Small metal shops weld thin steel housings and frames in batches of ten to a hundred, and can't find enough welders. They want a six-axis laser welding robot on its own pedestal, ordered from our catalogue and running within days of delivery. It feeds filler wire, carries its welding head, and works at tables on three sides. The air is dusty, and spatter flies. The part that shields the optics must be renewed at the machine without resetting the beam.

The customer's cabinet, 1.5 kW fibre laser and chiller stand beside it. The fibre has a QBH plug and may not bend tighter than R120. Wire is 0.8 mm, on 15 kg spools 300 mm across, 103 wide, with a 52 mm bore. Other tools must fit the flange: pilot 62 mm, eight M4 on a 56 mm circle.

We are a machining and welding shop. No single tool may cost over €25,000, and two fitters build every robot.

| Target or limit | Value |
|---|---|
| Yearly volume | 300 |
| Payload at the flange, head included | 12 kg |
| Reach, waist axis to wrist centre | 1,440 mm |
| Seams on an 800 mm high table, head plumb | 700 to 1,250 mm from the waist axis |
| Waist travel | ±150° |
| Speed: waist, shoulder, elbow / wrist axes | 200 / 400°/s at least |
| Repeatability | ±0.1 mm |
| Floor area of the stand | 900 x 900 mm at most |
| Total mass | 380 kg at most |
| Supply, without the laser | 200 V three-phase, 1.5 kW |
| Electrical protection | IP 54 |
| Cooling water / argon | 3 bar, 1.5 l/min / 0.3 bar |
| Safety | ISO 10218-1 |
| Parts cost, without cabinet, laser and chiller | €15,000 |

**Design reasoning**

**Getting the nozzle over the table**

I start from the seam. The head is 470 mm long from flange to nozzle tip, and the flange lies 100 from the wrist centre. With the head plumb and the nozzle down at an 800 mm table, the wrist centre is therefore 1,370 above the floor. The few millimetres between nozzle and seam cost less than 5 mm of reach.

For the reach I put the shoulder 155 ahead of the waist axis and make the lower arm 614. The elbow rises 200 and the forearm runs 640, which is 670.5 in a straight line. Stretched, 155 + 614 + 670.5 = 1,440 mm.

Bolted to the floor, the shoulder would be 450 high, and the nozzle would reach only 155 + √(1,284.5² − 920²) = 1,051 mm out. That misses the far seam. A 520 mm pedestal lifts the shoulder to 970, and the same sum gives 1,376 mm.

The pedestal is welded from S235: a column of 8 mm sheet between two 20 mm plates, the upper one faced to 19 after welding. Four M20 anchors stand on a 172 mm square inside the column, under a 224 mm opening in the top, so they are drilled and tightened from above before the arm goes on. The shoulder's peak torque of 1,500 N m, plus about 1.5 kN of thrust at 0.97 m, tips the stand with about 3 kN m. Over 0.256 m from the front wall to the rear anchors, that is 5.9 kN on each of the two.

**What each axis must hold**

The shoulder decides most of the layout. I estimate 56 kg of arm beyond it, centred 0.69 m out: 379 N m. The payload, centred 100 mm past the flange, adds 12 × 9.81 × 1.48 = 174. The total is about 555 N m, against a cycloidal reducer rated at 600. A 2 kW motor of 6.4 N m gives 774 through 121 to 1 before losses.

That small margin rules out two options. The full wire spool on the elbow would add 15.8 × 9.81 × 0.614 = 95 N m, so it goes on the turret. Iron links would turn some 25 kg of castings into 65 and add about 270 N m, so lower arm, elbow, forearm and wrist are aluminium A356. The turret is cast in the same alloy.

The elbow needs about 200 N m: 102 for the payload at 0.87 m and roughly 100 for its own parts. A 1 kW motor and a 108 to 1 reducer are rated at 245. The waist lifts nothing but swings about 100 kg m². Its 1,225 N m peak brings that to 260°/s in some 0.4 s. It uses the shoulder's motor again, through 22 and 78 teeth and a hollow reducer.

At the wrist, 12 kg with its centre 200 mm from the bend axis asks 23.5 N m of the 24 available. The wrist's own parts add about 1 N m, so a full load has to sit within 90 mm of the flange. A motor of 100 and a reducer of 32 in line between bend axis and flange would push the flange out to at least 132, and the same load would ask 27. Both wrist motors therefore lie in the forearm and drive by belts. The bend axis has an 80 to 1 strain-wave reducer. The flange is turned through a 50 to 1 one and a pair of mitre gears, which leaves its middle open. Roll has 75 N m for the same 23.5. The flange has 16, and a full load 80 mm off its axis needs 9.4. The mitre gears pass that torque on to the bend drive as well, so bend and flange torque together must stay within 24. The reducers' own bearings carry the first five joints, with a ball bearing on the far side of the bend, and a crossed-roller bearing carries the flange.

If control of the waist is lost, about ½ × 100 × 4.54² = 1,030 J must go somewhere. A 20 mm pin of 42CrMo4 under the turret meets a block in the base at 171° and bends. At 1,000 MPa its plastic moment is 20³/6 × 1,000 = 1.33 kN m. Over the 32.5 mm between turret and block, that presses with 41 kN. Grey iron could crack there, so the base is ductile iron. To take up all the energy the pin must bend by 1,030 / 1,330 = 0.77 rad, or 44°, which is to be tested. That holds only with the motor cut off. By 44° the pin has given way by 32.5 × tan 44° = 31 mm at a radius of 123, over which a motor still driving with 1,225 N m adds about 310 J. The pin would then have to bend by 58° or more, but at about 50° its end, 50.5 mm below the turret, slips over the block. Pin, block and the pin's seat in the aluminium turret must be laid out anew for this before release. A bent pin is replaced.

**Fibre, wire and leads**

I would like the fibre inside the arm. A right angle at R120 takes 120 mm each way, though, and the flange is only 100 from the bend axis. Fibre, water, gas and camera lead run outside in a 22 mm sleeve, clamped at the head in line with the fibre's plug so that no fitting takes a pull. The sleeve slides through a ring on the elbow, hangs in loops of 1,500 and 1,060 mm, and goes down the waist beside seven leads, through a 46 mm bore. It leaves by the pedestal's rear window, so the waist twists it and drags nothing over the floor.

The wire leaves its spool through a lined cone, rises in the harness, and passes straight through a feeder on the elbow. With the wire guide set to weld, its bends are laid out at R90 or more.

In the head, an f 60 lens collimates the beam, a tilting mirror turns it down, and an f 270 lens focuses it. The water runs through 5 mm ways in the collimator's barrel, joined by a 4.2 mm one, where 1.5 l/min moves at 1.8 m/s. The protective glass sits in a drawer below the focusing lens. Two M3 screws release it, and the lenses stay put. Argon enters under the glass.

**Patterns, not dies**

At 300 a year, pressure dies for castings this large would break the €25,000 limit. Sand patterns suit them. They ask for 1.5° of draft, rounded roots and 3 mm of stock on milled faces. Only the spool case and lid are moulded, in ABS with 2.5 mm walls. Brackets are laser cut, the gears I make are hobbed and case hardened, and the head is mostly milled parts, in and under a length of extruded tube. The cost aim also gives waist and shoulder one motor type, and the last two axes another. Motors, reducers, mitre gears, belts, bearings, optics, feeder and connectors are bought.

The fitters build the waist on the bench: reducer into turret, base from below. It is bolted to the pedestal, then come the waist motor, shoulder drive, lower arm, elbow, forearm and wrist. Pointers and notched marks set the zeros of shoulder and elbow. Each cycloidal reducer has a grease port on either side. The head comes off on four screws and two dowels. The encoder battery is reached by drawing out the rear connector plate, for which the leads lie in loops.

**Against the brief**

- Payload: 12 kg with the head counted in isn't shown yet. Held still, it passes only with the centre on the flange's axis and within 90 mm of the flange, where the bend drive has hardly anything to spare, and the shoulder's 555 of 600 N m rests on an estimated mass. The arm must be weighed and both drives' torque worked out with acceleration; one that exceeds its rating needs a larger reducer. Off that axis the load must be less, or sit closer. The head's own centre lies further out, so whatever is added to it must sit close to the flange. Another 5 kg would take the shoulder to about 630 N m, over its rating.
- Reach: met, 1,440 mm. Table: met, 1,376 mm at the far end; at 700 mm the elbow stands at −44° of its −85°.
- Waist travel: met, ±170°.
- Speeds: met for each axis on its own, as robots' speeds are given, with 230°/s at the slowest main axis and 470 at the wrist. Bend and flange can't both run at 400 when they add up: the flange's motor follows both, and its 6,500 rpm through 50 to 1 allow 780°/s between them, not 800. The controller must hold the pair to that. At the waist's full 260°/s its motor turns at its 5,000 rpm limit.
- Stand: met, 680 x 786 mm over the top plate. Mass: met by estimate, 335 kg.
- Flange: met, 62 mm pilot and eight M4 on 56 mm. Spool: met, a 51.5 mm hub for its 52 mm bore and 317 mm of room for its 300. Fibre plug: met, a QBH socket. The sleeve is laid out for R120; its bends in motion are to be tested.
- Repeatability, water and gas flow, and running within days of delivery: to be tested. Supply: the waist alone can peak at 1,225 × 4.54 = 5.6 kW, so the buyer must be asked whether 1.5 kW may be a mean, which is then to be tested.
- IP 54: missed at the head, where a 1 mm gap round the collimator's barrel lets dust in to camera and screen; it needs a seal. The rest is to be tested. It covers the electrics only and rests on the motors' own seals, because forearm and wrist are open inside. Against spatter, sleeve, hoses and wire liner must get a cover, which the model lacks.
- ISO 10218-1: missed as it stands, and the rest is to be assessed. All six axis motors have brakes and the waist has its stop, but that one doesn't yet hold against a motor still driving, and shoulder and elbow have software limits only. An arm that overruns these can strike someone, so before release both joints must get fixed stops that hold at full speed. To be worked out are the energy that each must take up with its motor still driving, the part that yields, and a seat for it that the aluminium castings can bear. The floor anchors must be checked for the blow, which can tip the stand harder than the drives do. The model doesn't have these stops yet.
- Volume: the processes suit 300 a year; fitting time is to be tested. Parts cost, and the ABS moulds against the €25,000 limit: not costed; quotes are needed before release.

I accept some costs of this layout. With hoses on, the controller holds roll to ±150°, flange to ±210°, bend to −120 and +90°, and the shoulder to −75° backward. The harness may tighten to about R70 beyond 145° of shoulder travel, too tight for the wire's R90. That stays open: its loop must be lengthened, or the controller must stop the shoulder at 145°. The lower arm's fatigue beside its upper window, where the waist bends it to and fro, also needs a test.

design.py (build123d, millimetres) builds the pieces and their assembly, and ends with product, the parts list, where each made piece names the folder of its shop programs. Its other words: bodies: what moves as one, the first standing still; joins: how the copies of a body hold; joints: a tree, each at 0 in the pose drawn; couples: gears, screws, belts and cables; springs: their two ends; cables: drawn only; order: each copy with the way it comes from, and how far; show: about six seconds of the product at work; stands: false if it is held, hung or bolted down; mounted: what a wall, door or bench holds; yearly: how many are made in a year; spec: the ratings, loads, sizes and flows of such a product; drives: what moves each axis; tools: tool points with their payload. Part 1 of 5:

FILE: design.py
"""Six-axis laser welding robot, 1,440 mm reach and 12 kg, on a welded pedestal."""

import math
from bisect import bisect
from functools import cache
from itertools import accumulate
from typing import NamedTuple

from build123d import *


# ---------------------------------------------------------------- sketching aids
PITCH = {3: 0.5, 4: 0.7, 5: 0.8, 6: 1.0, 8: 1.25, 10: 1.5, 12: 1.75, 16: 2.0}
TAP_DRILL = {3: 2.5, 4: 3.3, 5: 4.2, 6: 5.0, 8: 6.8, 10: 8.5, 12: 10.2, 16: 14.0}
CLEARANCE = {3: 3.4, 4: 4.5, 5: 5.5, 6: 6.6, 8: 9, 10: 11, 12: 13.5, 16: 18}
CAP_HEAD = {3: (5.5, 2.5), 4: (7, 3), 5: (8.5, 4), 6: (10, 5), 8: (13, 6), 10: (16, 8), 12: (18, 10), 16: (24, 14)}  # ISO 4762: head, key
COUNTERBORE = {3: 6.5, 4: 8, 5: 10, 6: 11, 8: 15, 10: 18, 12: 20, 16: 26}
DRAFT = math.tan(math.radians(1.5))
STOCK = 3  # left on a casting where it is machined
LEAD = 0.5  # lead-in chamfer of seats and spigots
SLIP = 0.04  # comes off a spigot that slides into its seat
PRESS = 0.03  # interference of dowels and of the larger bearing rings
LIGHT_PRESS = 0.02  # the same for the J4 input bearing, the flange bearing and the dowel in cast iron
WASHER = {6: (11, 6.4, 1.6), 8: (16, 8.4, 1.6), 10: (20, 10.5, 2)}  # hardened, under screws that bear on the aluminium links: outside, bore, thickness


def side(way, at=0.0, u=0.0, v=0.0):
    """The plane that looks along way ("+X" ...) at that coordinate. Its origin lies at u, v on the other two axes, in the order x, y, z."""
    k, sign = "XYZ".index(way[1]), 1 if way[0] == "+" else -1
    origin, normal = [u, v], [0, 0]
    origin.insert(k, at)
    normal.insert(k, sign)
    return Plane(tuple(origin), x_dir=(0, 1, 0) if k == 0 else (1, 0, 0), z_dir=tuple(normal))


def spot(axis, at, u, v):
    """The point at that coordinate along axis, and at u, v on the other two."""
    return side("+" + axis, at, u, v).origin


def ring_of(count, circle, start=0.0, centre=(0, 0)):
    angles = [math.radians(start + 360 * k / count) for k in range(count)]
    return [(centre[0] + circle / 2 * math.cos(a), centre[1] + circle / 2 * math.sin(a)) for a in angles]


def grid_of(du, dv, centre=(0, 0)):
    return [(centre[0] + i * du / 2, centre[1] + j * dv / 2) for i, j in ((1, 1), (-1, 1), (-1, -1), (1, -1))]


def rectangle(u0, u1, v0, v1, r=0.0):
    return [(u0, v0, r), (u1, v0, r), (u1, v1, r), (u0, v1, r)]


def wheels(corners):
    """The fillet circles (u, v, radius) of an anticlockwise polygon of (u, v, radius); a hollow corner's radius is negative."""
    circles = []
    for a, b, c in zip(corners[-1:] + corners[:-1], corners, corners[1:] + corners[:1]):
        into, out = (Vector(*b[:2]) - Vector(*a[:2])).normalized(), (Vector(*c[:2]) - Vector(*b[:2])).normalized()
        r = math.copysign(b[2], into.cross(out).Z)
        centre = Vector(*b[:2]) + Vector(-into.Y - out.Y, into.X + out.X) * (r / (1 + into.dot(out)))
        circles.append((centre.X, centre.Y, r))
    return circles


def wrap(circles, axis="Z", at=0.0, grow=0.0):
    """The outline that runs round these circles like a belt, grown outward, across axis."""
    normals = []
    for a, b in zip(circles, circles[1:] + circles[:1]):
        heading = math.atan2(b[1] - a[1], b[0] - a[0]) - math.acos((a[2] - b[2]) / math.dist(a[:2], b[:2]))
        normals.append(heading)
    rim = lambda c, angle: spot(axis, at, c[0] + (c[2] + grow) * math.cos(angle), c[1] + (c[2] + grow) * math.sin(angle))
    edges = []
    for k, circle in enumerate(circles):
        start, end = normals[k - 1], normals[k]
        sweep = (end - start) % math.tau - math.tau * (circle[2] < 0)
        if abs(circle[2] + grow) > 1e-6:
            edges.append(Edge.make_three_point_arc(rim(circle, start), rim(circle, start + sweep / 2), rim(circle, end)))
        edges.append(Edge.make_line(rim(circle, end), rim(circles[(k + 1) % len(circles)], end)))
    return Wire(edges)


def slab(circles, axis, *levels):
    """A solid through the outline at each (coordinate, growth): a straight extrusion, or one with draft."""
    levels = [v if isinstance(v, tuple) else (v, 0) for v in levels]
    wires = [wrap(circles, axis, at, grow) for at, grow in levels]
    if len(levels) == 2 and levels[0][1] == levels[1][1]:
        return Solid.extrude(Face(wires[0]), spot(axis, levels[1][0] - levels[0][0], 0, 0))
    return Solid.make_loft(wires, ruled=True)


def block(x0, x1, y0, y1, z0, z1):
    return Solid.make_box(x1 - x0, y1 - y0, z1 - z0, Plane((x0, y0, z0)))


def turned(profile, axis="Z", u=0.0, v=0.0):
    """The solid of revolution of (diameter, coordinate) corners about a line along axis; a third number rounds the corner."""
    corners = [(c[0] / 2, c[1], c[2] if len(c) > 2 else 0) for c in profile]
    if sum(a[0] * b[1] - b[0] * a[1] for a, b in zip(corners, corners[1:] + corners[:1])) < 0:
        corners.reverse()
    solid = Solid.revolve(Face(wrap(wheels(corners), "Y")), 360, Axis.Z)
    return solid.transform_shape(side("+" + axis, 0, u, v).reverse_transform)


def rod(d, start, end, axis="Z", u=0.0, v=0.0):
    return Solid.make_cylinder(d / 2, abs(end - start), side("+" + axis, min(start, end), u, v))


def sleeve(d, bore, start, end, axis="Z", u=0.0, v=0.0):
    return turned([(bore, start), (d, start), (d, end), (bore, end)], axis, u, v)


def cut(*solids):
    for solid in solids:
        add(solid, mode=Mode.SUBTRACT)


def blended(body, *bosses):
    """The body with these (boss, radius), each rounded into it as a pattern maker does."""
    body = Part() + body
    for boss, radius in bosses:
        joined = body + boss
        body = joined.fillet(radius, new_edges(body, Part() + boss, combined=joined))
    return body


class Holes(NamedTuple):
    """Equal holes that start in the face looking along way at that coordinate."""
    way: str
    at: float
    points: list
    d: float
    depth: float
    thread: int = 0
    tapped: float = 0
    head: float = 0  # counterbore or spot face, from this far above the face
    seat: float = 0  # its diameter
    reamed: bool = False
    blind: bool = False

    def planes(self, lift=0.0):
        return [side(self.way, self.at, u, v).offset(lift) for u, v in self.points]


def tapped(way, at, points, size, depth, through=False):
    return Holes(way, at, points, TAP_DRILL[size], depth + (0 if through else 3 * PITCH[size]), size, depth, blind=not through)


def clear(way, at, points, size, depth, head=0.0):
    return Holes(way, at, points, CLEARANCE[size], depth, head=head, seat=COUNTERBORE[size] * bool(head))


def reamed(way, at, points, d, depth, blind=True):
    return Holes(way, at, points, d, depth, reamed=True, blind=blind)


def grease_port(way, at, points, size, depth):
    """Drilled into a grease room, and tapped at its mouth for a plug."""
    return Holes(way, at, points, TAP_DRILL[size], depth, size, 2 * size, blind=True)


def index_hole(way, at, point):
    """One of two holes on either side of a joint's seam. A gauge with two pins enters both when the axis stands at zero."""
    return Holes(way, at, [point], 3, 3, blind=True)


def drill(*patterns):
    for h in patterns:
        mouth = [(0, h.head), (h.seat, h.head), (h.seat, 0)] if h.head else [(0, 0)]
        thread = [(h.thread, 0), (h.thread, -h.tapped)] if h.thread else [(h.d, 0)]
        core = [(h.d, -h.tapped)] * (0 < h.tapped < h.depth) + [(h.d, -h.depth)] * (h.tapped < h.depth)
        tool = turned(mouth + thread + core + [(0, -h.depth - 0.3 * h.d * h.blind)])
        add([plane * tool for plane in h.planes()], mode=Mode.SUBTRACT)


class Seat(NamedTuple):
    """A round seat that is milled into the face looking along way, from top down to floor."""
    way: str
    d: float
    top: float
    floor: float
    centre: tuple = (0, 0)
    lead: float = 0


def bore(*seats):
    for s in seats:
        down = math.copysign(1, s.floor - s.top)
        mouth = [(s.d + 2 * s.lead, s.top), (s.d, s.top + down * s.lead)] if s.lead else [(s.d, s.top)]
        cut(turned([(0, s.top), *mouth, (s.d, s.floor), (0, s.floor)], s.way[1], *s.centre))


def skim(way, at, u0=-900, u1=900, v0=-900, v1=900):
    """Faces off all that stands beyond that coordinate."""
    cut(slab(wheels(rectangle(u0, u1, v0, v1)), way[1], at, at + (200 if way[0] == "+" else -200)))


def section(row, axis, parting, slope):
    """One section of a flowing link: two superellipse halves that lean in from the parting plane x = parting."""
    at, a0, a1, x0, x1, power = row
    middle, half, edges = (a0 + a1) / 2, (a1 - a0) / 2, []
    for high in (x1 - parting, x0 - parting):
        lean = min(slope * abs(high), 0.6 * half)
        turns = [k * math.pi / 400 for k in range(401)]
        rise = [abs(math.sin(t)) ** (2 / power) if 0 < k < 400 else 0 for k, t in enumerate(turns)]
        fine = [(parting + high * r, middle + (half - lean * r) * math.copysign(abs(math.cos(t)) ** (2 / power), math.cos(t))) for t, r in zip(turns, rise)]
        run = [0, *accumulate(math.dist(a, b) for a, b in zip(fine, fine[1:]))]
        marks = [(bisect(run, s := run[-1] * k / 12) - 1, s) for k in range(1, 12)]
        points = [fine[0], *([p + (q - p) * (s - run[i]) / (run[i + 1] - run[i]) for p, q in zip(fine[i], fine[i + 1])] for i, s in marks), fine[-1]]
        ways = [spot(axis, 0, way * high, -lean).normalized() * (run[-1] / 12) for way in (1, -1)]
        edges.append(Edge.make_spline([spot(axis, at, *p) for p in points], ways, parameters=list(range(13)), scale=False))
    return Wire(edges)


def closing(row, depth, how, parting):
    """Rows that close an end over depth, as a "barrel" about x or "flat" with a rounded edge."""
    at, a0, a1, x0, x1, power = row
    middle, rows = (a0 + a1) / 2, []
    for f in (0.12, 0.2, 0.3, 0.4, 0.5, 0.6, 0.7, 0.8, 0.87, 0.93, 0.97, 0.99, 1):
        fa, fx, edge = (f, 1 - (1 - f) ** 4 * 1.3, 0) if how == "barrel" else (1, 1, abs(depth) * (1 - f))
        rows.append((at + depth * (1 - math.sqrt(1 - f * f)), middle + (a0 - middle) * fa + edge, middle + (a1 - middle) * fa - edge,
                     parting + (x0 - parting) * fx + edge, parting + (x1 - parting) * fx - edge, power))
    return rows


def even(rows):
    """Rows at even steps, on curves that pass through the given ones and never overshoot them."""
    steps = [math.hypot(b[0] - a[0], max(abs(v - u) for u, v in zip(a[1:5], b[1:5]))) for a, b in zip(rows, rows[1:])]
    rates = [[(v - u) / h for u, v in zip(a, b)] for a, b, h in zip(rows, rows[1:], steps)]
    slopes = [rates[0], *([2 * p * q / (p + q) if p * q > 0 else 0 for p, q in zip(a, b)] for a, b in zip(rates, rates[1:])), rates[-1]]
    out, count = [], min(max(round(sum(steps) / 15), 14), 40)
    for i in range(count):
        s, k = i * sum(steps) / (count - 1), 0
        while k < len(steps) - 1 and s > steps[k]:
            s, k = s - steps[k], k + 1
        t, h = s / steps[k], steps[k]
        out.append([(1 + 2 * t) * (1 - t) ** 2 * a + t * (1 - t) ** 2 * h * p + t * t * (3 - 2 * t) * b + t * t * (t - 1) * h * q
                    for a, b, p, q in zip(rows[k], rows[k + 1], slopes[k], slopes[k + 1])])
    return out


def flowing(rows, axis, parting=0.0, start=None, end=None):
    """A smooth solid along y or z through rows (coordinate, from, to across, from, to in x, fullness); start and end close it."""
    rows = list(rows)
    if start:
        rows = closing(rows[0], start[0], start[1], parting) + rows[1:]
    if end:
        rows = rows[:-1] + closing(rows[-1], -end[0], end[1], parting)[::-1]
    rows = even(rows)
    near = [(rows[max(k - 1, 0)], rows[min(k + 1, len(rows) - 1)]) for k in range(len(rows))]
    steep = [min(math.hypot(1, max(abs(b[1] - a[1]), abs(b[2] - a[2])) / (b[0] - a[0])), 4) for a, b in near]
    return Solid.make_loft([section(row, axis, parting, DRAFT * s) for row, s in zip(rows, steep)])


def plate(corners, axis, start, end):
    return slab(wheels(corners), axis, start, end)


def involute(module, teeth, backlash=0.1):
    """The outline of a spur gear with 20 degree teeth, one of them on +x."""
    pitch, pressure = module * teeth / 2, math.radians(20)
    base, root, tip = pitch * math.cos(pressure), pitch - 1.25 * module, pitch + module
    unwind = lambda r: math.tan(a := math.acos(min(base / r, 1))) - a
    half = lambda r: (math.pi * module / 2 - backlash) / (2 * pitch) + unwind(pitch) - unwind(r)
    polar = lambda r, angle: Vector(r * math.cos(angle), r * math.sin(angle))
    radii, edges = [max(base, root), (max(base, root) + tip) / 2, tip], []
    for k in range(teeth):
        turn, step = k * math.tau / teeth, math.tau / teeth
        rising, falling = [[polar(r, turn + way * half(r)) for r in radii[::-way]] for way in (-1, 1)]
        foot, heel = polar(root, turn - half(root)), polar(root, turn + half(root))
        edges += [Edge.make_line(foot, rising[0]), Edge.make_line(falling[-1], heel)] if base > root else []
        edges += [Edge.make_three_point_arc(*rising), Edge.make_three_point_arc(rising[-1], polar(tip, turn), falling[0]), Edge.make_three_point_arc(*falling),
                  Edge.make_three_point_arc(heel, polar(root, turn + step / 2), polar(root, turn + step - half(root)))]
    return Face(Wire(edges))


def drum(d, x0, x1, y, z, parting=0.0, edge=4.0):
    """A cast barrel along x, with draft from the parting plane and rounded edges."""
    waist = [(d, parting)] * (x0 < parting < x1)
    near, far = [d - 2 * DRAFT * abs(x - parting) for x in (x0, x1)]
    return turned([(0, x0), (near, x0, edge), *waist, (far, x1, edge), (0, x1)], "X", y, z)


def lug(corners, root, tip, edge=2.5):
    """A cast boss that stands along x from root to tip, with draft and an eased edge."""
    way = math.copysign(edge, tip - root)
    return slab(wheels(corners), "X", (root, DRAFT * abs(tip - root)), (tip - way, 0), (tip, -edge))


# ================================================================ sizes
# ---------------------------------------------------------------- axes
PEDESTAL_H = 520
SHOULDER = (-155, 450)  # y and z of J2, from the middle of the base face
LOWER_ARM = 614
ELBOW_RISE = 200
FOREARM = 640
WRIST = 100
POSE = {"J1": -4, "J2": 4, "J3": 9, "J4": 0, "J5": -95, "J6": 0}  # from the arm's zero: lower arm upright, forearm and flange level
# The ranges are the bare arm's. With the head and its hoses the controller holds J4 to 150 and J6 to 210 each way, J5 to -120 and 90,
# and J2 to -75, short of the spool case; it also keeps the nozzle off the turret, and the head from winding its hoses round the wrist.
RANGE = {"J1": (-170, 170), "J2": (-90, 155), "J3": (-85, 150), "J4": (-200, 200), "J5": (-150, 150), "J6": (-455, 455)}


# ---------------------------------------------------------------- bought drives
class Servo(NamedTuple):
    """AC servo motor with brake and absolute encoder: flange face at z = 0, shaft toward +z."""
    square: float
    flange: float
    body: float
    length: float
    cap: float
    pilot: float
    spigot: float
    circle: float
    screw: int
    shaft: float
    reach: float
    key: float
    end_screw: int

    def corners(self, centre=(0, 0)):
        return ring_of(4, self.circle, 45, centre)


class Reducer(NamedTuple):
    """Reducer with its own output bearing: output face at z = 0, input toward +z. Screw circles are (count, size, diameter, first angle).
    The output's dowel is (size, circle, angle); port is the radius, toward -x, of a grease way through a hollow reducer's output."""
    boss: float
    pilot: float
    flange: float
    front: float
    back: float
    length: float
    bore: float
    case: tuple
    output: tuple
    tapped: float
    ratio: float
    dowel: tuple
    port: float = 0

    def case_points(self, centre=(0, 0)):
        return ring_of(self.case[0], self.case[2], self.case[3], centre)

    def output_points(self, centre=(0, 0)):
        return ring_of(self.output[0], self.output[2], self.output[3], centre)

    def dowel_hole(self, way, at, centre=(0, 0), tight=PRESS):
        """The dowel is 2.5 diameters long: half of it is pressed into the link, and half slides into the output."""
        size, circle, angle = self.dowel
        return reamed(way, at, ring_of(1, circle, angle, centre), size - tight, 1.25 * size + 1.5)


BIG_SERVO = Servo(130, 12, 126, 164, 76, 110, 5, 145, 8, 22, 40, 6, 6)
ELBOW_SERVO = BIG_SERVO._replace(body=96, length=130)
ROLL_SERVO = Servo(60, 7, 88, 108, 50, 50, 3, 70, 5, 14, 30, 5, 5)
WRIST_SERVO = Servo(40, 5, 82, 100, 30, 30, 2.5, 46, 4, 8, 25, 3, 0)
WAIST_REDUCER = Reducer(150, 182, 222, 36, 56, 68, 52, (8, 8, 208, 22.5), (9, 10, 120, 0), 18, 32.54, (8, 120, 20), 67)
SHOULDER_REDUCER = Reducer(130, 150, 183, 15, 33, 63, 20, (16, 8, 167, 11.25), (12, 10, 100, 0), 22, 121, (8, 112, 15))
ELBOW_REDUCER = Reducer(94, 111, 133, 13, 27, 58, 20, (16, 5, 123, 11.25), (8, 8, 68, 0), 18, 108, (8, 76, 22.5))
ROLL_REDUCER = Reducer(96, 118, 146, 14, 26, 48, 37, (8, 5, 134, 22.5), (8, 6, 56, 22.5), 16, 27, (8, 76, 0), 40)
BEND_REDUCER = Reducer(54, 70, 90, 24, 32, 32, 0, (8, 4, 81, 22.5), (6, 4, 42, 30), 9, 80, (4, 42, 0))
TWIST_REDUCER = BEND_REDUCER._replace(ratio=50)
INPUT_STEM = 56  # from the head of the input gear's screw to the motor's shaft
GREASE_WAY, PORT_RING = 4.2, 6  # bore of a grease way, and of the O-ring where it crosses an output face

# ---------------------------------------------------------------- pedestal
PLATE_T, SIDE_T = 20, 8
TOP_T, TOP_EDGE = PLATE_T - 1, 4  # the top plate is faced after welding, and its edge is rounded
FOOT = rectangle(-340, 340, -360, 360, 25)
SIDE_W, SIDE_H = 340, PEDESTAL_H - PLATE_T - TOP_T
GUSSET = [(0, 0, 0), (122, 0, 0), (122, 5, 0), (5, 106, 0), (0, 106, 0)]
TOP_PLATE = [(-70, -358, 12), (70, -358, 12), (244, -140, 320), (244, 426, 50), (-244, 426, 50), (-244, -140, 320)]
ANCHOR_HOLES = Holes("+Z", PLATE_T, grid_of(172, 172), 24, PLATE_T)  # four M20 floor anchors inside the column
HAND_HOLE = rectangle(-112, 112, -112, 112, 26)  # under the base and over the anchors: drill and socket reach them straight from above before the arm goes on
ANCHOR_WINDOW = rectangle(-110, 110, 125, 375, 40)  # in the rear wall: the anchors are checked through it, and the dress sleeve leaves by it
BASE_BOLTS, BASE_DOWELS = grid_of(260, 260), [(-98, -134), (98, -134)]
PEDESTAL_TAPPED = tapped("+Z", TOP_T, BASE_BOLTS, 16, TOP_T, through=True)
PEDESTAL_DOWELS = reamed("+Z", TOP_T, BASE_DOWELS, 12 - PRESS, TOP_T, blind=False)
PEDESTAL_TIES = Holes("+Z", TOP_T, grid_of(270, 160), 6.6, TOP_T)  # under the base: they hold the pedestal down while it is faced

# ---------------------------------------------------------------- base, from the middle of its underside
BASE_SQUARE, BASE_PLATE, BASE_D, BASE_H, BASE_WALL = 300, 24, 290, 166, 8
BOX_W, BOX_END, BOX_H = 212, 386, 134  # connector box
DECK = (86, 114)
WAIST_Z = 110  # output face of the J1 reducer
# J1 stop: a tough steel pin in the turret meets a block in the base, and takes up an overrun at full speed by bending
WAIST_STOP_R, WAIST_STOP_Z, STOP_BLOCK, STOP_BLOCK_TOP = 123, 118, rectangle(-9, 9, 96, 138, 3), 136
STOP_FILLET = 3  # the block is rounded into deck and wall, and the base is of ductile iron, so that the pin yields and the block doesn't crack
WAIST_STOP = [(0, 0), (18, 0), (20, 1), (20, 89), (18, 90), (0, 90)]
BOX_WAY, TRANSIT_Y = rectangle(-60, 60, -10, 70, 8), (136, 146)  # from the connector box to under the deck, shut by a foam transit
WAIST_BORE = 46  # the leads and the dress sleeve pass J1 side by side


class Lead(NamedTuple):
    """A lead from the connector plate to the turret. It starts at x, z on the plate, lies in a bight that reaches to x = bight,
    passes the transit at x, z and the waist tube at x, y. The bights let the plate come out by 150 and be turned, to change the battery"""
    d: float
    start: tuple
    bight: float
    transit: tuple
    tube: tuple


LEADS = {"J1 power": Lead(8, (-55, 82), 88, (-36, 59), (2, 17)), "J1 encoder": Lead(5, (62, 90), -88, (44, 56), (14, 10.5)),
         "J2 power": Lead(8, (-55, 66), 88, (-22, 50), (5, 7.5)), "J2 encoder": Lead(5, (62, 74), -88, (32, 47), (17, 5)),
         "arm power": Lead(12, (-55, 45), 88, (-4, 27), (6, -15)), "arm encoders": Lead(9, (55, 56), -88, (16, 35), (16.5, -6.5)),
         "process": Lead(7, (0, 35), 88, (-50, 39), (5, -3))}
BIGHT_Y, BIGHT_R = (316, 240), 38
BOX_WINDOW = rectangle(-82, 82, 24, 110, 8)
BASE_SEATS = [Seat("+Z", WAIST_REDUCER.boss, DECK[1], WAIST_Z, lead=LEAD), Seat("+Z", 62, WAIST_Z, WAIST_Z - 4), Seat("+Z", WAIST_BORE, WAIST_Z - 4, DECK[0] - 1)]
BASE_HOLD_DOWN = clear("+Z", 20, BASE_BOLTS, 16, 20, 5)
BASE_DOWEL_HOLES = reamed("-Z", 0, BASE_DOWELS, 12, BASE_PLATE, blind=False)
BASE_TO_REDUCER = clear("-Z", 89, WAIST_REDUCER.output_points(), 10, WAIST_Z - 89, 4)
BASE_DRAINS = Holes("+Z", DECK[1], ring_of(4, 236, 45), 6.6, DECK[1] - DECK[0])  # drain the deck and hold the casting on the fixture
BASE_DOWEL_J1 = WAIST_REDUCER.dowel_hole("+Z", WAIST_Z, tight=LIGHT_PRESS)
BASE_PORT = grease_port("-X", -145.5, [(0, 99)], 10, 80)  # J1 is greased from under its reducer and vents on top
BASE_PORT_RISER = Holes("+Z", WAIST_Z, [(-WAIST_REDUCER.port, 0)], GREASE_WAY, 11, blind=True)
BASE_INDEX = index_hole("-Y", -147.8, (0, 156))
PANEL_SCREWS = [(x, z) for x in (-91, 0, 91) for z in (15, 119)]
BASE_PANEL_HOLES = tapped("+Y", BOX_END, PANEL_SCREWS, 4, 9)
PANEL, PANEL_T = rectangle(-100, 100, 7, 127, 6), 5  # connector plate and all on it
# Bulkhead housings to EN 175301-801: size 16B for power and 10B for the encoders, so that neither plug fits the other's socket.
SOCKETS, SOCKET_W, SOCKET_LENGTHS = [(-55, 67), (55, 67)], 35, (85, 65)  # middles, and the sizes of the cut-outs
SOCKET_HOLES = [(32, length + 18) for length in SOCKET_LENGTHS]
SOCKET_SCREWS = [p for holes, centre in zip(SOCKET_HOLES, SOCKETS) for p in grid_of(*holes, centre)]
PANEL_GROMMET, GROMMET_D = LEADS["process"].start, 16
BOARD, BOARD_AT, BOARD_HOLES, BOARD_PLUGS, PACK_PLUGS_V, STANDOFF = (64, 40), (0, 86), grid_of(56, 32), 21, (5, -5), 7
PACK_AT, PACK_EARS = (0, 57), 56
PACK_SCREWS = [(PACK_AT[0] + way * PACK_EARS / 2, PACK_AT[1]) for way in (-1, 1)]
PANEL_TAPPED = [tapped("+Y", PANEL_T, SOCKET_SCREWS, 4, PANEL_T, True),
                tapped("+Y", PANEL_T, [(BOARD_AT[0] + u, BOARD_AT[1] + v) for u, v in BOARD_HOLES] + PACK_SCREWS, 3, PANEL_T, True)]
EARTH_HOLE = tapped("+Y", 147.8, [(0, 98)], 5, 11)  # inside the connector box
WAIST_TUBE = [(WAIST_BORE, 0), (61.9, 0), (61.9, 3.9), (50, 3.9), (50, 128), (48.4, 131), (WAIST_BORE + 1, 131), (WAIST_BORE, 130.5)]

# ---------------------------------------------------------------- turret, in the base's coordinates
TURRET_Z, SKIRT_Z = WAIST_Z + WAIST_REDUCER.back, 168.5
EAR_D, EAR_RIGHT, EAR_LEFT = 192, -52, 35
TURRET_ROWS = [(SKIRT_Z, -145, 145, -145, 145, 2), (195, -146, 170, -145, 146, 2.05), (225, -151, 186, -140, 148, 2.15), (262, -165, 186, -110, 149, 2.2),
               (305, -187, 140, -68, 148, 2.3), (350, -212, 70, -50, 132, 2.4), (410, -240, -20, -46, 84, 2.6)]
BOWL_ROWS = [(188, -134, 146, -133, 134, 2.05), (225, -139, 173, -126, 137, 2.15), (258, -151, 174, -98, 138, 2.2),
             (302, -173, 136, -53, 137, 2.3), (348, -198, 72, -36, 121, 2.4), (416, -229, -16, -32, 68, 2.6)]
RIM_Z = 254
RIM = [(240, RIM_Z, 0), (240, 430, 0), (-270, 430, 0), (-270, 381, 0), (-192, 381, 60), (0, RIM_Z, 120)]  # scoop under the J2 motor
EAR_BACK = [(240, RIM_Z - 1, 0), (240, 432, 0), (-72, 432, 0), (-72, 412, 0), (26, RIM_Z - 1, 50)]
GEAR_DECK, WAIST_PAD = 228, 236
# A web inside the bowl ties the ear to the gear deck and the front wall; the wire liner passes it through a window
EAR_WEB = [(-250, 180, 3), (-30, 180, 3), (-30, GEAR_DECK + 1, 3), (-46, GEAR_DECK + 1, 12), (-70, 410, 3), (-250, 410, 3)]
WEB_X, WEB_EDGE, LINER_WAY, WEB_WINDOW = (21, 33), 2, (-83, 277), 22
WAIST_MODULE, WAIST_TEETH = 2, (22, 78)
WAIST_MOTOR = (0, WAIST_MODULE * sum(WAIST_TEETH) / 2)
WAIST_PAD_CUT = rectangle(-68, 68, WAIST_MOTOR[1] - 68, WAIST_MOTOR[1] + 67, 10.5)
EAR_FACE = rectangle(SHOULDER[0] - 99, SHOULDER[0] + 99, SHOULDER[1] - 66, SHOULDER[1] + 99, 10.5)
HARNESS_EXIT, EXIT_FACE, HARNESS_D = (-84, 268), -122, 28
SPOOL_LUG = [(130, 174, 3), (211, 174, 8), (211, 250, 8), (150, 250, 3), (150, 241, 3), (185, 241, 5), (185, 184, 5), (130, 184, 3)]
SPOOL_FACE, SPOOL_FACE_START = 88, 172
SPOOL_LUG_SCREWS = [(199, z) for z in (188, 212, 236)]
EAR_LUG_TOP, LUG_END = 566, -42
EAR_LUG = [(-150, 520, 6), (-92, 500, 6), (-100, EAR_LUG_TOP + 2, 6), (-132, EAR_LUG_TOP + 2, 6)]
PLUG_PAD = rectangle(SHOULDER[0] - 21, SHOULDER[0] + 1, 530, 549, 4)
# Zero pointer of J2 and J3: screwed to a lug, with its point at the notch of a mark on the lower arm.
POINTER, POINTER_SCREWS, POINTER_Y = [(-54.5, 0, 0), (-47.5, -7, 0), (-12, -7, 2), (-12, 7, 2), (-47.5, 7, 0)], (-33, -19), (-116, 26)
SHOULDER_X = EAR_RIGHT - SHOULDER_REDUCER.back  # output face of the J2 reducer
TURRET_UNDER = [Seat("-Z", WAIST_REDUCER.pilot, TURRET_Z, 179, lead=LEAD), Seat("-Z", 166, 179, 205), Seat("-Z", 78, 205, 215, lead=LEAD), Seat("-Z", 70, 215, 217)]
TURRET_ABOVE = [Seat("+Z", 72, WAIST_PAD + STOCK, GEAR_DECK), Seat("+Z", 65, GEAR_DECK, 220, lead=LEAD), Seat("+Z", 54, 220, 216), Seat("+Z", BIG_SERVO.pilot, WAIST_PAD, 230, WAIST_MOTOR, LEAD), Seat("+Z", 54, 230, 182, WAIST_MOTOR)]
EAR_SEAT = Seat("-X", SHOULDER_REDUCER.pilot, EAR_RIGHT, -20, SHOULDER, LEAD)
EAR_PILOT = Seat("+X", BIG_SERVO.pilot, EAR_LEFT, 14, SHOULDER, LEAD)
TURRET_CASE_HOLES = tapped("-Z", TURRET_Z, WAIST_REDUCER.case_points(), 8, 17)
TURRET_MOTOR_HOLES = tapped("+Z", WAIST_PAD, BIG_SERVO.corners(WAIST_MOTOR), 8, 16)
TURRET_STOP_HOLE = reamed("-Z", SKIRT_Z, [(0, -WAIST_STOP_R)], WAIST_STOP[2][0] - PRESS, 42, blind=False)
TURRET_POINTER_HOLES = tapped("+Z", EAR_LUG_TOP, [(x, POINTER_Y[0]) for x in POINTER_SCREWS], 3, 6)
TURRET_INDEX = index_hole("-Y", -151.3, (0, 180))
LIFTING_HOLE = tapped("+Z", 249, [(44, 198)], 10, 19)._replace(head=3, seat=26)
# A post on a lug carries the dress sleeve where it turns down into the waist tube
POST_AT, POST_D, POST_H, POST_TURN = (-128, 125), 16, 100, 51
POST_LUG = rectangle(POST_AT[1] - 14, POST_AT[1] + 14, 216, 236, 4)
POST_HOLE = tapped("+Z", 234, [POST_AT], 6, 19, True)._replace(head=4, seat=POST_D + 2)
EAR_CASE_HOLES = tapped("-X", EAR_RIGHT, SHOULDER_REDUCER.case_points(SHOULDER), 8, 19)
EAR_MOTOR_HOLES = tapped("+X", EAR_LEFT, BIG_SERVO.corners(SHOULDER), 8, 16)
TURRET_DRAINS = Holes("-Z", SKIRT_Z, [(78, -98), (124, -16), (96, 80), (-84, 92)], 6.6, 26)  # drain the bowl and hold the casting on the fixture
TURRET_SPOOL_HOLES = tapped("+X", SPOOL_FACE, SPOOL_LUG_SCREWS, 10, 24)
TURRET_EYE = Holes("+X", 0, [(POINTER_Y[0], 551)], 9, 44)
TURRET_PLUGS = [grease_port("+Z", GEAR_DECK + 2, [(55, -35)], 8, 29), grease_port("+Z", 550, [(6, SHOULDER[0] - 10)], 8, 42)]  # grease ports on the motor's side of J1 and J2
WAIST_GEAR = [(61, 0), (159, 0), (160, 0.5), (160, 15.5), (159, 16), (100, 16), (100, 8), (60.05, 8), (60.05, 0.5)]
WAIST_PINION = [(28, 0), (47, 0), (48, 0.5), (48, 17.5), (47, 18), (36, 18), (36, 44.5), (35, 45), (23, 45), (22, 44.5), (22, 10.5), (28, 10.5)]
WAIST_GEAR_Z, WAIST_PINION_Z = 186, 185
WAIST_GEAR_HOLES = clear("+Z", 8, ring_of(6, 80), 5, 8)

# ---------------------------------------------------------------- wire spool, about its axis
SPOOL_AT = (330, 385)
BRACKET_T = 10
BRACKET = [(184, 174, 6), (358, 174, 30), (358, 420, 14), (302, 420, 14), (302, 250, 30), (184, 250, 6)]
CASE_D, CASE_HALF, CASE_WALL, LATCH_T = 326, 79, 2.5, 3
LID_CROWN = CASE_HALF + 1.2
LID_EYE = Holes("+Z", LID_CROWN, [(0, 0)], 22, 5)
CASE_X = SPOOL_FACE + BRACKET_T
LATCH_ANGLES, LATCH_R = (143, 323), 172  # from +y toward +z
SPINDLE_SCREWS = ring_of(3, 40, 90)
SPINDLE = [(0, 0), (59, 0), (60, 0.5), (60, 11), (20, 11), (20, 112), (16, 112), (16, 141.5), (15, 142), (0, 142)]
SPINDLE_HOLES = tapped("-Z", 0, SPINDLE_SCREWS, 6, 11, True)
SPINDLE_END = tapped("+Z", SPINDLE[-1][1], [(0, 0)], 8, 20)
SPOOL_HUB = [(20.5, 0), (90, 0), (90, 5), (51.5, 5), (51.5, 100), (49.5, 102), (20.5, 102)]  # D300 spool, bore 52
SPOOL_D, SPOOL_W = 300, 103
DRAG_DISC, DRAG_SPRING = (72, 3), (22, 2.5, 20)  # the spring brakes the spool, and keeps it on its seat when the waist swings
SPINDLE_FLAT, FLAT_START = 6, 114  # keeps the drag disc from turning
DISC_HOLE = [(0, 0, 8.2), (SPINDLE_FLAT - 0.2, -5.2, 0.5), (SPINDLE_FLAT - 0.2, 5.2, 0.5)]
# The wire leaves through a cone before the middle of the winding. It comes from 21 degrees aside at most, and lies on a flare of R90; a collet holds the liner
OUTLET_AT, OUTLET_Y, OUTLET_T = (168, 265), BRACKET[0][0], 5  # x and z in the turret; its plate is screwed to the front edge of the bracket
BULKHEAD_THREAD, BULKHEAD_NUT, LINER_D = (12, 1), (22, 4), 6
BULKHEAD_STEM = [(3, -8), (LINER_D, -8), (LINER_D, -28), (11, -28), (11, -16), (BULKHEAD_THREAD[0], -15), (BULKHEAD_THREAD[0], 0)]
WIRE_CONE = [*BULKHEAD_STEM, (24, 0), (24, 33), (21, 33), (3, 14, 90)]
OUTLET_SCREWS = [(SPOOL_FACE + BRACKET_T / 2, z) for z in (200, 224)]
OUTLET_PLATE = [(*OUTLET_SCREWS[0], 8), (*OUTLET_AT, 15), (*OUTLET_SCREWS[1], 8)]
OUTLET_CUTS = [[(*OUTLET_AT, BULKHEAD_THREAD[0] / 2 + 0.15)], *[[(*p, CLEARANCE[5] / 2)] for p in OUTLET_SCREWS]]
OUTLET_NOTCH = (36, 28)  # in the rims of case and lid: width and height

# ---------------------------------------------------------------- lower arm, from J2
ARM_PARTING = -96
ARM_ROWS = [(-98, -98, 98, -127, -76, 5), (30, -94, 97, -127, -74, 5), (80, -72, 91, -126, -70, 5), (140, -47, 82, -123, -68, 5), (220, -28, 76, -119, -68, 5),
            (320, -19, 74, -115, -68, 5), (420, -22, 70, -112, -68, 5), (520, -40, 65, -113, -66, 5), (585, -57, 61, -116, -63, 5), (674, -60, 60, -116, -63, 5)]
# The walls thicken under the guard and round the upper window, where the arm is slimmest and J1 bends it to and fro
ARM_ROOM_ROWS = [(100, -52, 79, -116, -88, 4), (150, -35, 73, -115, -76, 4), (220, -18, 66, -107, -76, 4), (320, -11, 66, -103, -75, 4),
                 (350, -11, 65, -102, -75, 4), (410, -2, 50, -100, -80, 4), (470, -6, 50, -100, -80, 4), (548, -38, 55, -106, -76, 4)]
GUARD = [(-100, 212, 3), (-100, 356, 3), (-160, 318, 22), (-160, 252, 22)]  # fin in front of the harness
GUARD_Y = (-12, 8)
ARM_WINDOWS, WINDOW_D = [(28, 270), (24, 430)], 46
WINDOW_COLLAR, COLLAR_X = 82, -85  # inside, a collar round each window puts back the metal that the window takes
ARM_BOSSES, BOSS_FACE = [(POINTER_Y[0] - SHOULDER[0], 132), (POINTER_Y[1], 487)], -57
CLIP_PADS, CLIP_FACE = [(56, 200), (56, 300)], -122
CLIP_EAR, CLIP_T, CLIP_BAND = 12, 2, 1.6  # P-clips: from the screw to the sleeve, thickness of the foot, and of the cushioned band
HUB_RECESS, TOP_RECESS, HUB_RIGHT = -108, -100, -45
ELBOW_X = HUB_RIGHT - ELBOW_REDUCER.back  # output face of the J3 reducer
ARM_SEATS = [Seat("+X", 204, -58, SHOULDER_X + 4), Seat("+X", SHOULDER_REDUCER.boss, SHOULDER_X + 4, SHOULDER_X, lead=LEAD),
             Seat("+X", 146, -58, ELBOW_X + 4, (0, LOWER_ARM)), Seat("+X", ELBOW_REDUCER.boss, ELBOW_X + 4, ELBOW_X, (0, LOWER_ARM), LEAD)]
ARM_HUB_BOLTS = clear("-X", -105, SHOULDER_REDUCER.output_points(), 10, 20, 4)._replace(seat=22)
ARM_TOP_BOLTS = clear("-X", -97, ELBOW_REDUCER.output_points((0, LOWER_ARM)), 8, 25, 4)._replace(seat=18)
ARM_DOWELS = [SHOULDER_REDUCER.dowel_hole("+X", SHOULDER_X), ELBOW_REDUCER.dowel_hole("+X", ELBOW_X, (0, LOWER_ARM))]
ARM_PLUGS = [grease_port("-X", HUB_RECESS, [(0, 0)], 8, SHOULDER_X - HUB_RECESS),
             grease_port("-X", TOP_RECESS, [(0, LOWER_ARM)], 8, ELBOW_X - TOP_RECESS)]  # grease ports on the output side of J2 and J3
ARM_FIXTURE = Holes("+X", -66, [(-8, 172), (60, 166), (-6, 474), (52, 462)], 6.6, 60)
ARM_USER_HOLES = [tapped("+X", -67, [(y, z) for y in (2, 54) for z in (312, 330, 348)], 6, 11, True), tapped("+X", -67, [(2, 246), (56, 246)], 6, 10)]
MARK_SCREWS = [(0, -8), (0, 8)]
ARM_MARK_HOLES = tapped("+X", BOSS_FACE, [(y + u, z + v) for y, z in ARM_BOSSES for u, v in MARK_SCREWS], 3, 6)
ARM_CLIP_HOLES = tapped("-X", CLIP_FACE, CLIP_PADS, 6, 12)
MARK, MARK_T = [(-7, -15, 1), (-1.5, -15, 0), (0, -13, 0), (1.5, -15, 0), (7, -15, 1), (7, 15, 2), (-7, 15, 2)], 1.5  # zero mark with its notch

# ---------------------------------------------------------------- elbow, from J3
HUB_D, HUB_LEFT = 172, 42
ROLL = (0, ELBOW_RISE)  # x and z of J4
BARREL_D, BARREL_FRONT, BARREL_REAR = 158, -230, -32
ROLL_Y = BARREL_FRONT - 6  # output face of the J4 reducer
ROLL_MODULE, ROLL_TEETH, ROLL_ANGLE = 1.25, (32, 90), 194
ROLL_MOTOR = ring_of(1, ROLL_MODULE * sum(ROLL_TEETH), ROLL_ANGLE, ROLL)[0]
PARTITION = -148
NECK_ROWS = [(-66, -48, 20, -28, 26, 2.5), (-20, -92, 30, -37, 35, 3), (30, -136, 20, -41, 39, 3.2), (70, -173, -22, -43, 41, 3.2), (100, -200, -56, -46, 45, 3.2),
             (130, -220, -60, -54, 54, 3), (172, -224, -52, -64, 64, 3)]
NECK_ROOM_ROWS = [(20, -116, -60, -31, 30, 3), (70, -162, -56, -35, 33, 3), (100, -189, -66, -38, 37, 3), (128, -198, -70, -42, 42, 3)]
BULGE_ROWS = [(-226, 84, 226, -146, 30, 2.8), (-185, 84, 240, -146, 30, 2.8), (-140, 96, 252, -144, 30, 2.8), (-95, 112, 252, -140, 30, 2.8), (-44, 118, 250, -138, 30, 2.8)]
BULGE_ROOM_ROWS = [(-218, 92, 218, -138, 22, 2.8), (-185, 92, 232, -138, 22, 2.8), (-164, 97, 238, -137, 22, 2.8)]
BAY = [(*ROLL, 61), (*ROLL_MOTOR, 52)]
REAR_FLANGE, REAR_FLANGE_T = [(*ROLL, 76), (*ROLL_MOTOR, 67)], 10
REAR_SCREWS = ring_of(12, 137, -76, ROLL)[:7:2] + ring_of(12, 119, 134, ROLL_MOTOR)[:5:2]
REAR_D, REAR_END, REAR_WALL = 118, 168, 6
# The leads of J3 and of the feeder leave the rear cover through one split gland. With the gland off, its hole passes their plugs.
GLAND_THREAD, GLAND_WAYS, GLAND_BOSS = (32, 1.5), [(8, 0), (5, -8.5), (5, 8.5)], 44  # diameter and x of each lead; the boss is inside
REAR_GLAND = Holes("-Z", 149, [(0, 122)], 30.5, 9, GLAND_THREAD[0], 9, head=7, seat=42)
GLAND, BUSH_Z, BUSH_CONE = (-131, -120), 63, 26  # outboard of the lower arm, so that the harness passes it when J3 folds
HATCH, HATCH_D, HATCH_FACE, HATCH_T = (-104, 60), 66, 45, 3
HATCH_SCREWS = ring_of(3, 54, 90)
FEEDER_AT, FEEDER_FACE = (-125, 190), 81
FEEDER_SCREWS = grid_of(52, 52)
WIRE_SLOPE, WIRE_OUT, WIRE_MOUTH = 60, 18, 40  # the wire rises forward through the feeder, so far out from its foot, between mouths so far from its middle
BARREL_LUG = [(-92, 255, 5), (-52, 255, 5), (-58, 298, 8), (-80, 298, 8)]
HUB_LUG_BOTTOM = -112
HUB_LUG = [(-18, -70, 5), (-12, HUB_LUG_BOTTOM - 2, 4), (36, HUB_LUG_BOTTOM - 2, 4), (42, -70, 5)]
NECK_PAD = [(-142, 84, 4), (-96, 96, 4), (-104, 118, 4), (-168, 118, 4)]  # cast pad above the hatch
ELBOW_FRONT = [Seat("-Y", 147, BARREL_FRONT, ROLL_Y + ROLL_REDUCER.back, ROLL), Seat("-Y", ROLL_REDUCER.pilot, ROLL_Y + ROLL_REDUCER.back, -166, ROLL, LEAD),
               Seat("-Y", 58, -166, -159, ROLL, LEAD), Seat("-Y", 54, -159, -158, ROLL), Seat("-Y", 40, -158, -154, ROLL)]
ELBOW_REAR = [Seat("+Y", 60, PARTITION + 4, PARTITION, ROLL), Seat("+Y", 47, PARTITION, PARTITION - 7, ROLL, LEAD),
              Seat("+Y", 88, PARTITION + 4, PARTITION, ROLL_MOTOR), Seat("+Y", ROLL_SERVO.pilot, PARTITION, -187, ROLL_MOTOR, LEAD)]
HUB_SEAT = Seat("-X", ELBOW_REDUCER.pilot, HUB_RIGHT, -12, lead=LEAD)
HUB_PILOT = Seat("+X", ELBOW_SERVO.pilot, HUB_LEFT, HUB_SEAT.floor, lead=LEAD)
HUB_FACES = [Seat("-X", HUB_D + 2, HUB_RIGHT - 4, HUB_RIGHT), Seat("+X", HUB_D + 2, HUB_LEFT + 4, HUB_LEFT)]
HUB_CASE_HOLES = tapped("-X", HUB_RIGHT, ELBOW_REDUCER.case_points(), 5, 13)
HUB_MOTOR_HOLES = tapped("+X", HUB_LEFT, ELBOW_SERVO.corners(), 8, 16)
BARREL_CASE_HOLES = tapped("-Y", ROLL_Y + ROLL_REDUCER.back, ROLL_REDUCER.case_points(ROLL), 5, 15)
BARREL_MOTOR_HOLES = tapped("+Y", PARTITION, ROLL_SERVO.corners(ROLL_MOTOR), 5, 11)
BARREL_REAR_HOLES = tapped("+Y", BARREL_REAR, REAR_SCREWS, 5, 11)
REAR_COVER_HOLES = clear("+Y", BARREL_REAR + REAR_FLANGE_T, REAR_SCREWS, 5, REAR_FLANGE_T)
HATCH_HOLES = tapped("+X", HATCH_FACE, [(HATCH[0] + u, HATCH[1] + v) for u, v in HATCH_SCREWS], 4, 8)
FEEDER_HOLES = tapped("+X", FEEDER_FACE, [(FEEDER_AT[0] + u, FEEDER_AT[1] + v) for u, v in FEEDER_SCREWS], 5, 10)
ELBOW_FIXTURE = [Holes("+X", 16, [(-69, 289), (-2, -101), (14, -101)], 6.6, 60), Holes("+Y", -50, [(0, 289)], 6.6, 42), Holes("+Y", 41, [(0, -92)], 6.6, 59)]
ELBOW_PLUGS = [grease_port("+Y", HUB_D / 2, [(0, 0)], 8, 35), grease_port("+Z", ELBOW_RISE + 78.5, [(0, -178)], 8, 22)]  # grease ports on the motor's side of J3 and J4
ELBOW_POINTER_HOLES = tapped("-Z", HUB_LUG_BOTTOM, [(x, POINTER_Y[1]) for x in POINTER_SCREWS], 3, 6)
ELBOW_INDEX = index_hole("+Z", ELBOW_RISE + BARREL_D / 2, (0, BARREL_FRONT + 6))
# A ring beside the bulge carries the sleeve of fibre and hoses, which slides through it
DRESS_D, DRESS_RING, DRESS_BUSH, DRESS_T = 22, (-188, 180), 44, 5
DRESS_SCREWS = REAR_SCREWS[4:]
DRESS_BRACKET = [(*DRESS_RING, DRESS_BUSH / 2 + 9), (*DRESS_SCREWS[2], 8), (*DRESS_SCREWS[0], 8)]
DRESS_CUTS = [[(*DRESS_RING, DRESS_BUSH / 2)], *[[(*p, CLEARANCE[5] / 2)] for p in DRESS_SCREWS]]
# The wire's conduit is locked in a coupling, on a bracket that stands on a pad of the bulge
CONDUIT_D, CONDUIT_AT, CONDUIT_FACE, CONDUIT_T = 14, (-192, 307), -148, 5
CONDUIT_PAD = rectangle(-214, -162, 174, 196, 6)
CONDUIT_HOLES = tapped("-X", CONDUIT_FACE, [(-204, 185), (-172, 185)], 6, 17, True)
CONDUIT_BRACKET = [*[(*p, 9) for p in CONDUIT_HOLES.points], (*CONDUIT_AT, 15)]
CONDUIT_CUTS = [[(*CONDUIT_AT, BULKHEAD_THREAD[0] / 2 + 0.15)], *[[(*p, CLEARANCE[6] / 2)] for p in CONDUIT_HOLES.points]]
CONDUIT_COUPLING = [*BULKHEAD_STEM, (22, 0), (22, 6), (18, 6), (18, 12), (22, 12), (22, 28), (18, 32), (CONDUIT_D, 32), (CONDUIT_D, 8), (3, 8)]
ROLL_GEAR = [(46, 0), (114, 0), (115, 0.5), (115, 11.5), (114, 12), (70, 12), (70, 6), (45.05, 6), (45.05, 0.5)]
ROLL_PINION = [(20, 0), (41.5, 0), (42.5, 0.5), (42.5, 13.5), (41.5, 14), (26, 14), (26, 29.5), (25, 30), (15, 30), (14, 29.5), (14, 3.5), (20, 3.5)]
ROLL_GEAR_Y, ROLL_PINION_Y = -181, -182
ROLL_GEAR_HOLES = clear("+Z", 6, ring_of(6, 58), 4, 6)
ROLL_TUBE = [(32, 0), (45.9, 0), (45.9, 2.9), (35, 2.9), (35, 95), (33.5, 97), (31, 97), (30, 96.5), (30, 1)]

# ---------------------------------------------------------------- forearm, from the wrist centre
ROOT_Y = FOREARM + BARREL_FRONT - 2
CHEEK_FACE = {-1: -92, 1: 102}  # right and left
FORK_FACE, FORK_DEPTH = {-1: -48, 1: 62}, 212
REDUCER_SEAT = {-1: -64, 1: 71}
CHEEK = [(0, 0, 56), (205, -640, -602), (366, -30, 20), (362, 36, 24), (250, -530, 598)]
CHEEK_RIM, COVER_T, GASKET_T = 10.3, 6, 1
COVER_DISH, DISH_DEPTH = [(u, v, r - CHEEK_RIM - 2) for u, v, r in CHEEK], 2  # inside of the covers
SCREW_LINE = wrap(CHEEK, grow=-CHEEK_RIM / 2)
COVER_SCREWS = [tuple(SCREW_LINE.position_at(((k + 0.5) / 12 + SCREW_LINE.edges()[0].length / 2 / SCREW_LINE.length) % 1))[:2] for k in range(12)]
ROOT_ROWS = [(240, -28, 48, -40, 46, 3), (300, -46, 60, -56, 60, 2.6), (350, -65, 68, -70, 72, 2.2), (390, -77, 77, -78, 78, 2), (ROOT_Y + STOCK, -79, 79, -79, 79, 2)]
ROOT_ROOM_ROWS = [(290, -26, 40, -36, 40, 2.6), (345, -52, 54, -43, 56, 2.4), (386, -65, 65, -45, 59, 2.4)]
FOREARM_ROOM = [(220, -31, 8), (384, -38, 8), (378, 52, 8), (220, 60, 8)]
BELT_PITCH, PULLEY_TEETH, BELT_TEETH, MOTOR_RISE = 3, 32, {-1: 200, 1: 237}, 24  # 3M belts, 600 and 711 long
BELT_CENTRES = {s: BELT_PITCH * (n - PULLEY_TEETH) / 2 for s, n in BELT_TEETH.items()}
WRIST_MOTOR = {s: (math.sqrt(c ** 2 - MOTOR_RISE ** 2), MOTOR_RISE) for s, c in BELT_CENTRES.items()}

MOTOR_FACE = {s: x + 2 * s for s, x in REDUCER_SEAT.items()}
MOTOR_PLATE, MOTOR_PLATE_T = rectangle(-41, 41, -22, 22, 6), 5
PLATE_SLOTS = [(33, 13), (-33, 5), (-33, -5), (33, -13)]  # the front two lie between the belt's strands, where a key reaches them
MOTOR_PLATE_HOLES = tapped("+Z", MOTOR_PLATE_T, WRIST_SERVO.corners()[::2], 4, MOTOR_PLATE_T, True)
WAY = {-1: "-X", 1: "+X"}
CHEEK_SEATS = {s: [Seat(WAY[s], 91, CHEEK_FACE[s], REDUCER_SEAT[s]), Seat(WAY[s], BEND_REDUCER.pilot, REDUCER_SEAT[s], FORK_FACE[s] - 2 * s, lead=LEAD)] for s in WAY}
CHEEK_CASE_HOLES = {s: tapped(WAY[s], REDUCER_SEAT[s], BEND_REDUCER.case_points(), 4, 10, s > 0) for s in WAY}
CHEEK_COVER_HOLES = {s: tapped(WAY[s], CHEEK_FACE[s], COVER_SCREWS, 4, 10) for s in WAY}
CHEEK_PLATE_HOLES = {s: tapped(WAY[s], MOTOR_FACE[s], [(WRIST_MOTOR[s][0] + u, MOTOR_RISE + v) for u, v in PLATE_SLOTS], 4, 9 if s < 0 else 14, s > 0) for s in WAY}
ROOT_SEATS = [Seat("+Y", ROLL_REDUCER.boss, ROOT_Y, FOREARM + ROLL_Y, lead=LEAD), Seat("+Y", 46, FOREARM + ROLL_Y, FOREARM + ROLL_Y - 3), Seat("+Y", 40, FOREARM + ROLL_Y - 3, 384)]
ROOT_BACK_FACE = Seat("-Y", 68, 383, 388)  # under the heads of the J4 screws
ROOT_BOLTS = clear("-Y", ROOT_BACK_FACE.floor, ROLL_REDUCER.output_points(), 6, 16)
ROOT_DOWEL = ROLL_REDUCER.dowel_hole("+Y", ROOT_SEATS[0].floor)
ROOT_PORT = grease_port("-X", -79, [(396, 0)], 6, 42)  # grease port on the output side of J4
ROOT_PORT_RISER = Holes("+Y", ROOT_SEATS[0].floor, [(-ROLL_REDUCER.port, 0)], GREASE_WAY, 8, blind=True)
FOREARM_INDEX = [index_hole("+Z", 79, (0, ROOT_Y - 6)), index_hole("+Z", 57.5, (FORK_FACE[1] + 4, 0))]  # J4 and J5
TOOLING_POINTS = [(90, -24), (90, 30), (352, -20)]  # hold the casting on the fixture, and are plugged
FOREARM_FIXTURE = Holes("+X", 74, TOOLING_POINTS, 6.6, 16), Holes("-X", -60, TOOLING_POINTS, 6.6, 20)
POCKET_FLOOR = {s: x + 8 * s for s, x in FORK_FACE.items()}

# ---------------------------------------------------------------- wrist body, from the wrist centre
WRIST_D, WRIST_RIGHT, WRIST_LEFT, WRIST_FLOOR = 104, -45, 60.5, -88
WRIST_ROWS = [(WRIST_FLOOR - STOCK, -51, 51, -46, 46, 7), (-30, -51, 52, -44, 46, 7), (10, -49, 53, -38, 40, 6), (84, -46, 56, -34, 35, 6)]
BEND_X = REDUCER_SEAT[-1] + BEND_REDUCER.front  # output faces of the J5 and J6 reducers
TWIST_X = REDUCER_SEAT[1] - TWIST_REDUCER.front
# The cored cable way comes up the back of the wrist and ends under the hood, over the tube. The mitre gears' room is shut off from it by cast walls
SLOT_W, SLOT_BACK, SLOT_FLOOR, HOOD_LIP = 40, 34, 47, -6
CABLE_SLOT = [(SLOT_BACK, -18, 8), (85, -18, 0), (85, 110, 0), (-22, 110, 0), (-22, 79, 0), (HOOD_LIP, 79, 10), (HOOD_LIP, 63, 4), (-22, 63, 7), (-22, SLOT_FLOOR, 7), (SLOT_BACK, SLOT_FLOOR, 4)]
WRIST_RIGHT_SEATS = [Seat("-X", WRIST_D + 2, WRIST_RIGHT - 4, WRIST_RIGHT), Seat("-X", 72, WRIST_RIGHT, -42.5), Seat("-X", BEND_REDUCER.boss, -42.5, BEND_X, lead=LEAD)]
WRIST_LEFT_SEATS = [Seat("+X", 90 - PRESS, WRIST_LEFT, 50, lead=LEAD), Seat("+X", 82, 50, 48), Seat("+X", 72, 48, 26), Seat("+X", 52, 26, -32)]
WRIST_UNDER = [Seat("-Z", 80, WRIST_FLOOR, -58, lead=LEAD), Seat("-Z", 72, -58, -28), Seat("-Z", 62, -28, -24)]
WRIST_BOLTS = clear("+X", -32, BEND_REDUCER.output_points(), 4, 8)
WRIST_DOWEL = BEND_REDUCER.dowel_hole("-X", BEND_X)._replace(depth=8, blind=False)
WRIST_PLUGS = [grease_port("+Y", 53, [(0, -53)], 6, 18), grease_port("+Y", 53.5, [(36, 0)], 6, 18)]  # inlet at the mitre wheel, vent at its pinion
WRIST_INDEX = index_hole("-Y", -51, (WRIST_LEFT - 4, 0))
CAP_SCREWS = grid_of(70, 80)
WRIST_CAP_HOLES = tapped("-Z", WRIST_FLOOR, CAP_SCREWS, 4, 10)
CAP, CAP_T, CAP_SPIGOT = rectangle(-45, 45, -50, 50, 14), 8, 80 - SLIP
CAP_NIP = 0.2  # the cap stands off the wrist, so that its spigot clamps the outer ring of the bearing
CAP_INDEX = index_hole("-Y", CAP[0][1], (0, -CAP_T / 2))
CAP_SEATS = [Seat("+Z", 72, 17 + CAP_NIP, -4), Seat("+Z", 64, -4, -CAP_T)]
CAP_HOLES = clear("-Z", -3.5, CAP_SCREWS, 4, 3.5, 4.5)
MITRE_MODULE, MITRE_TEETH, MITRE_FACE = 1.5, 44, 7
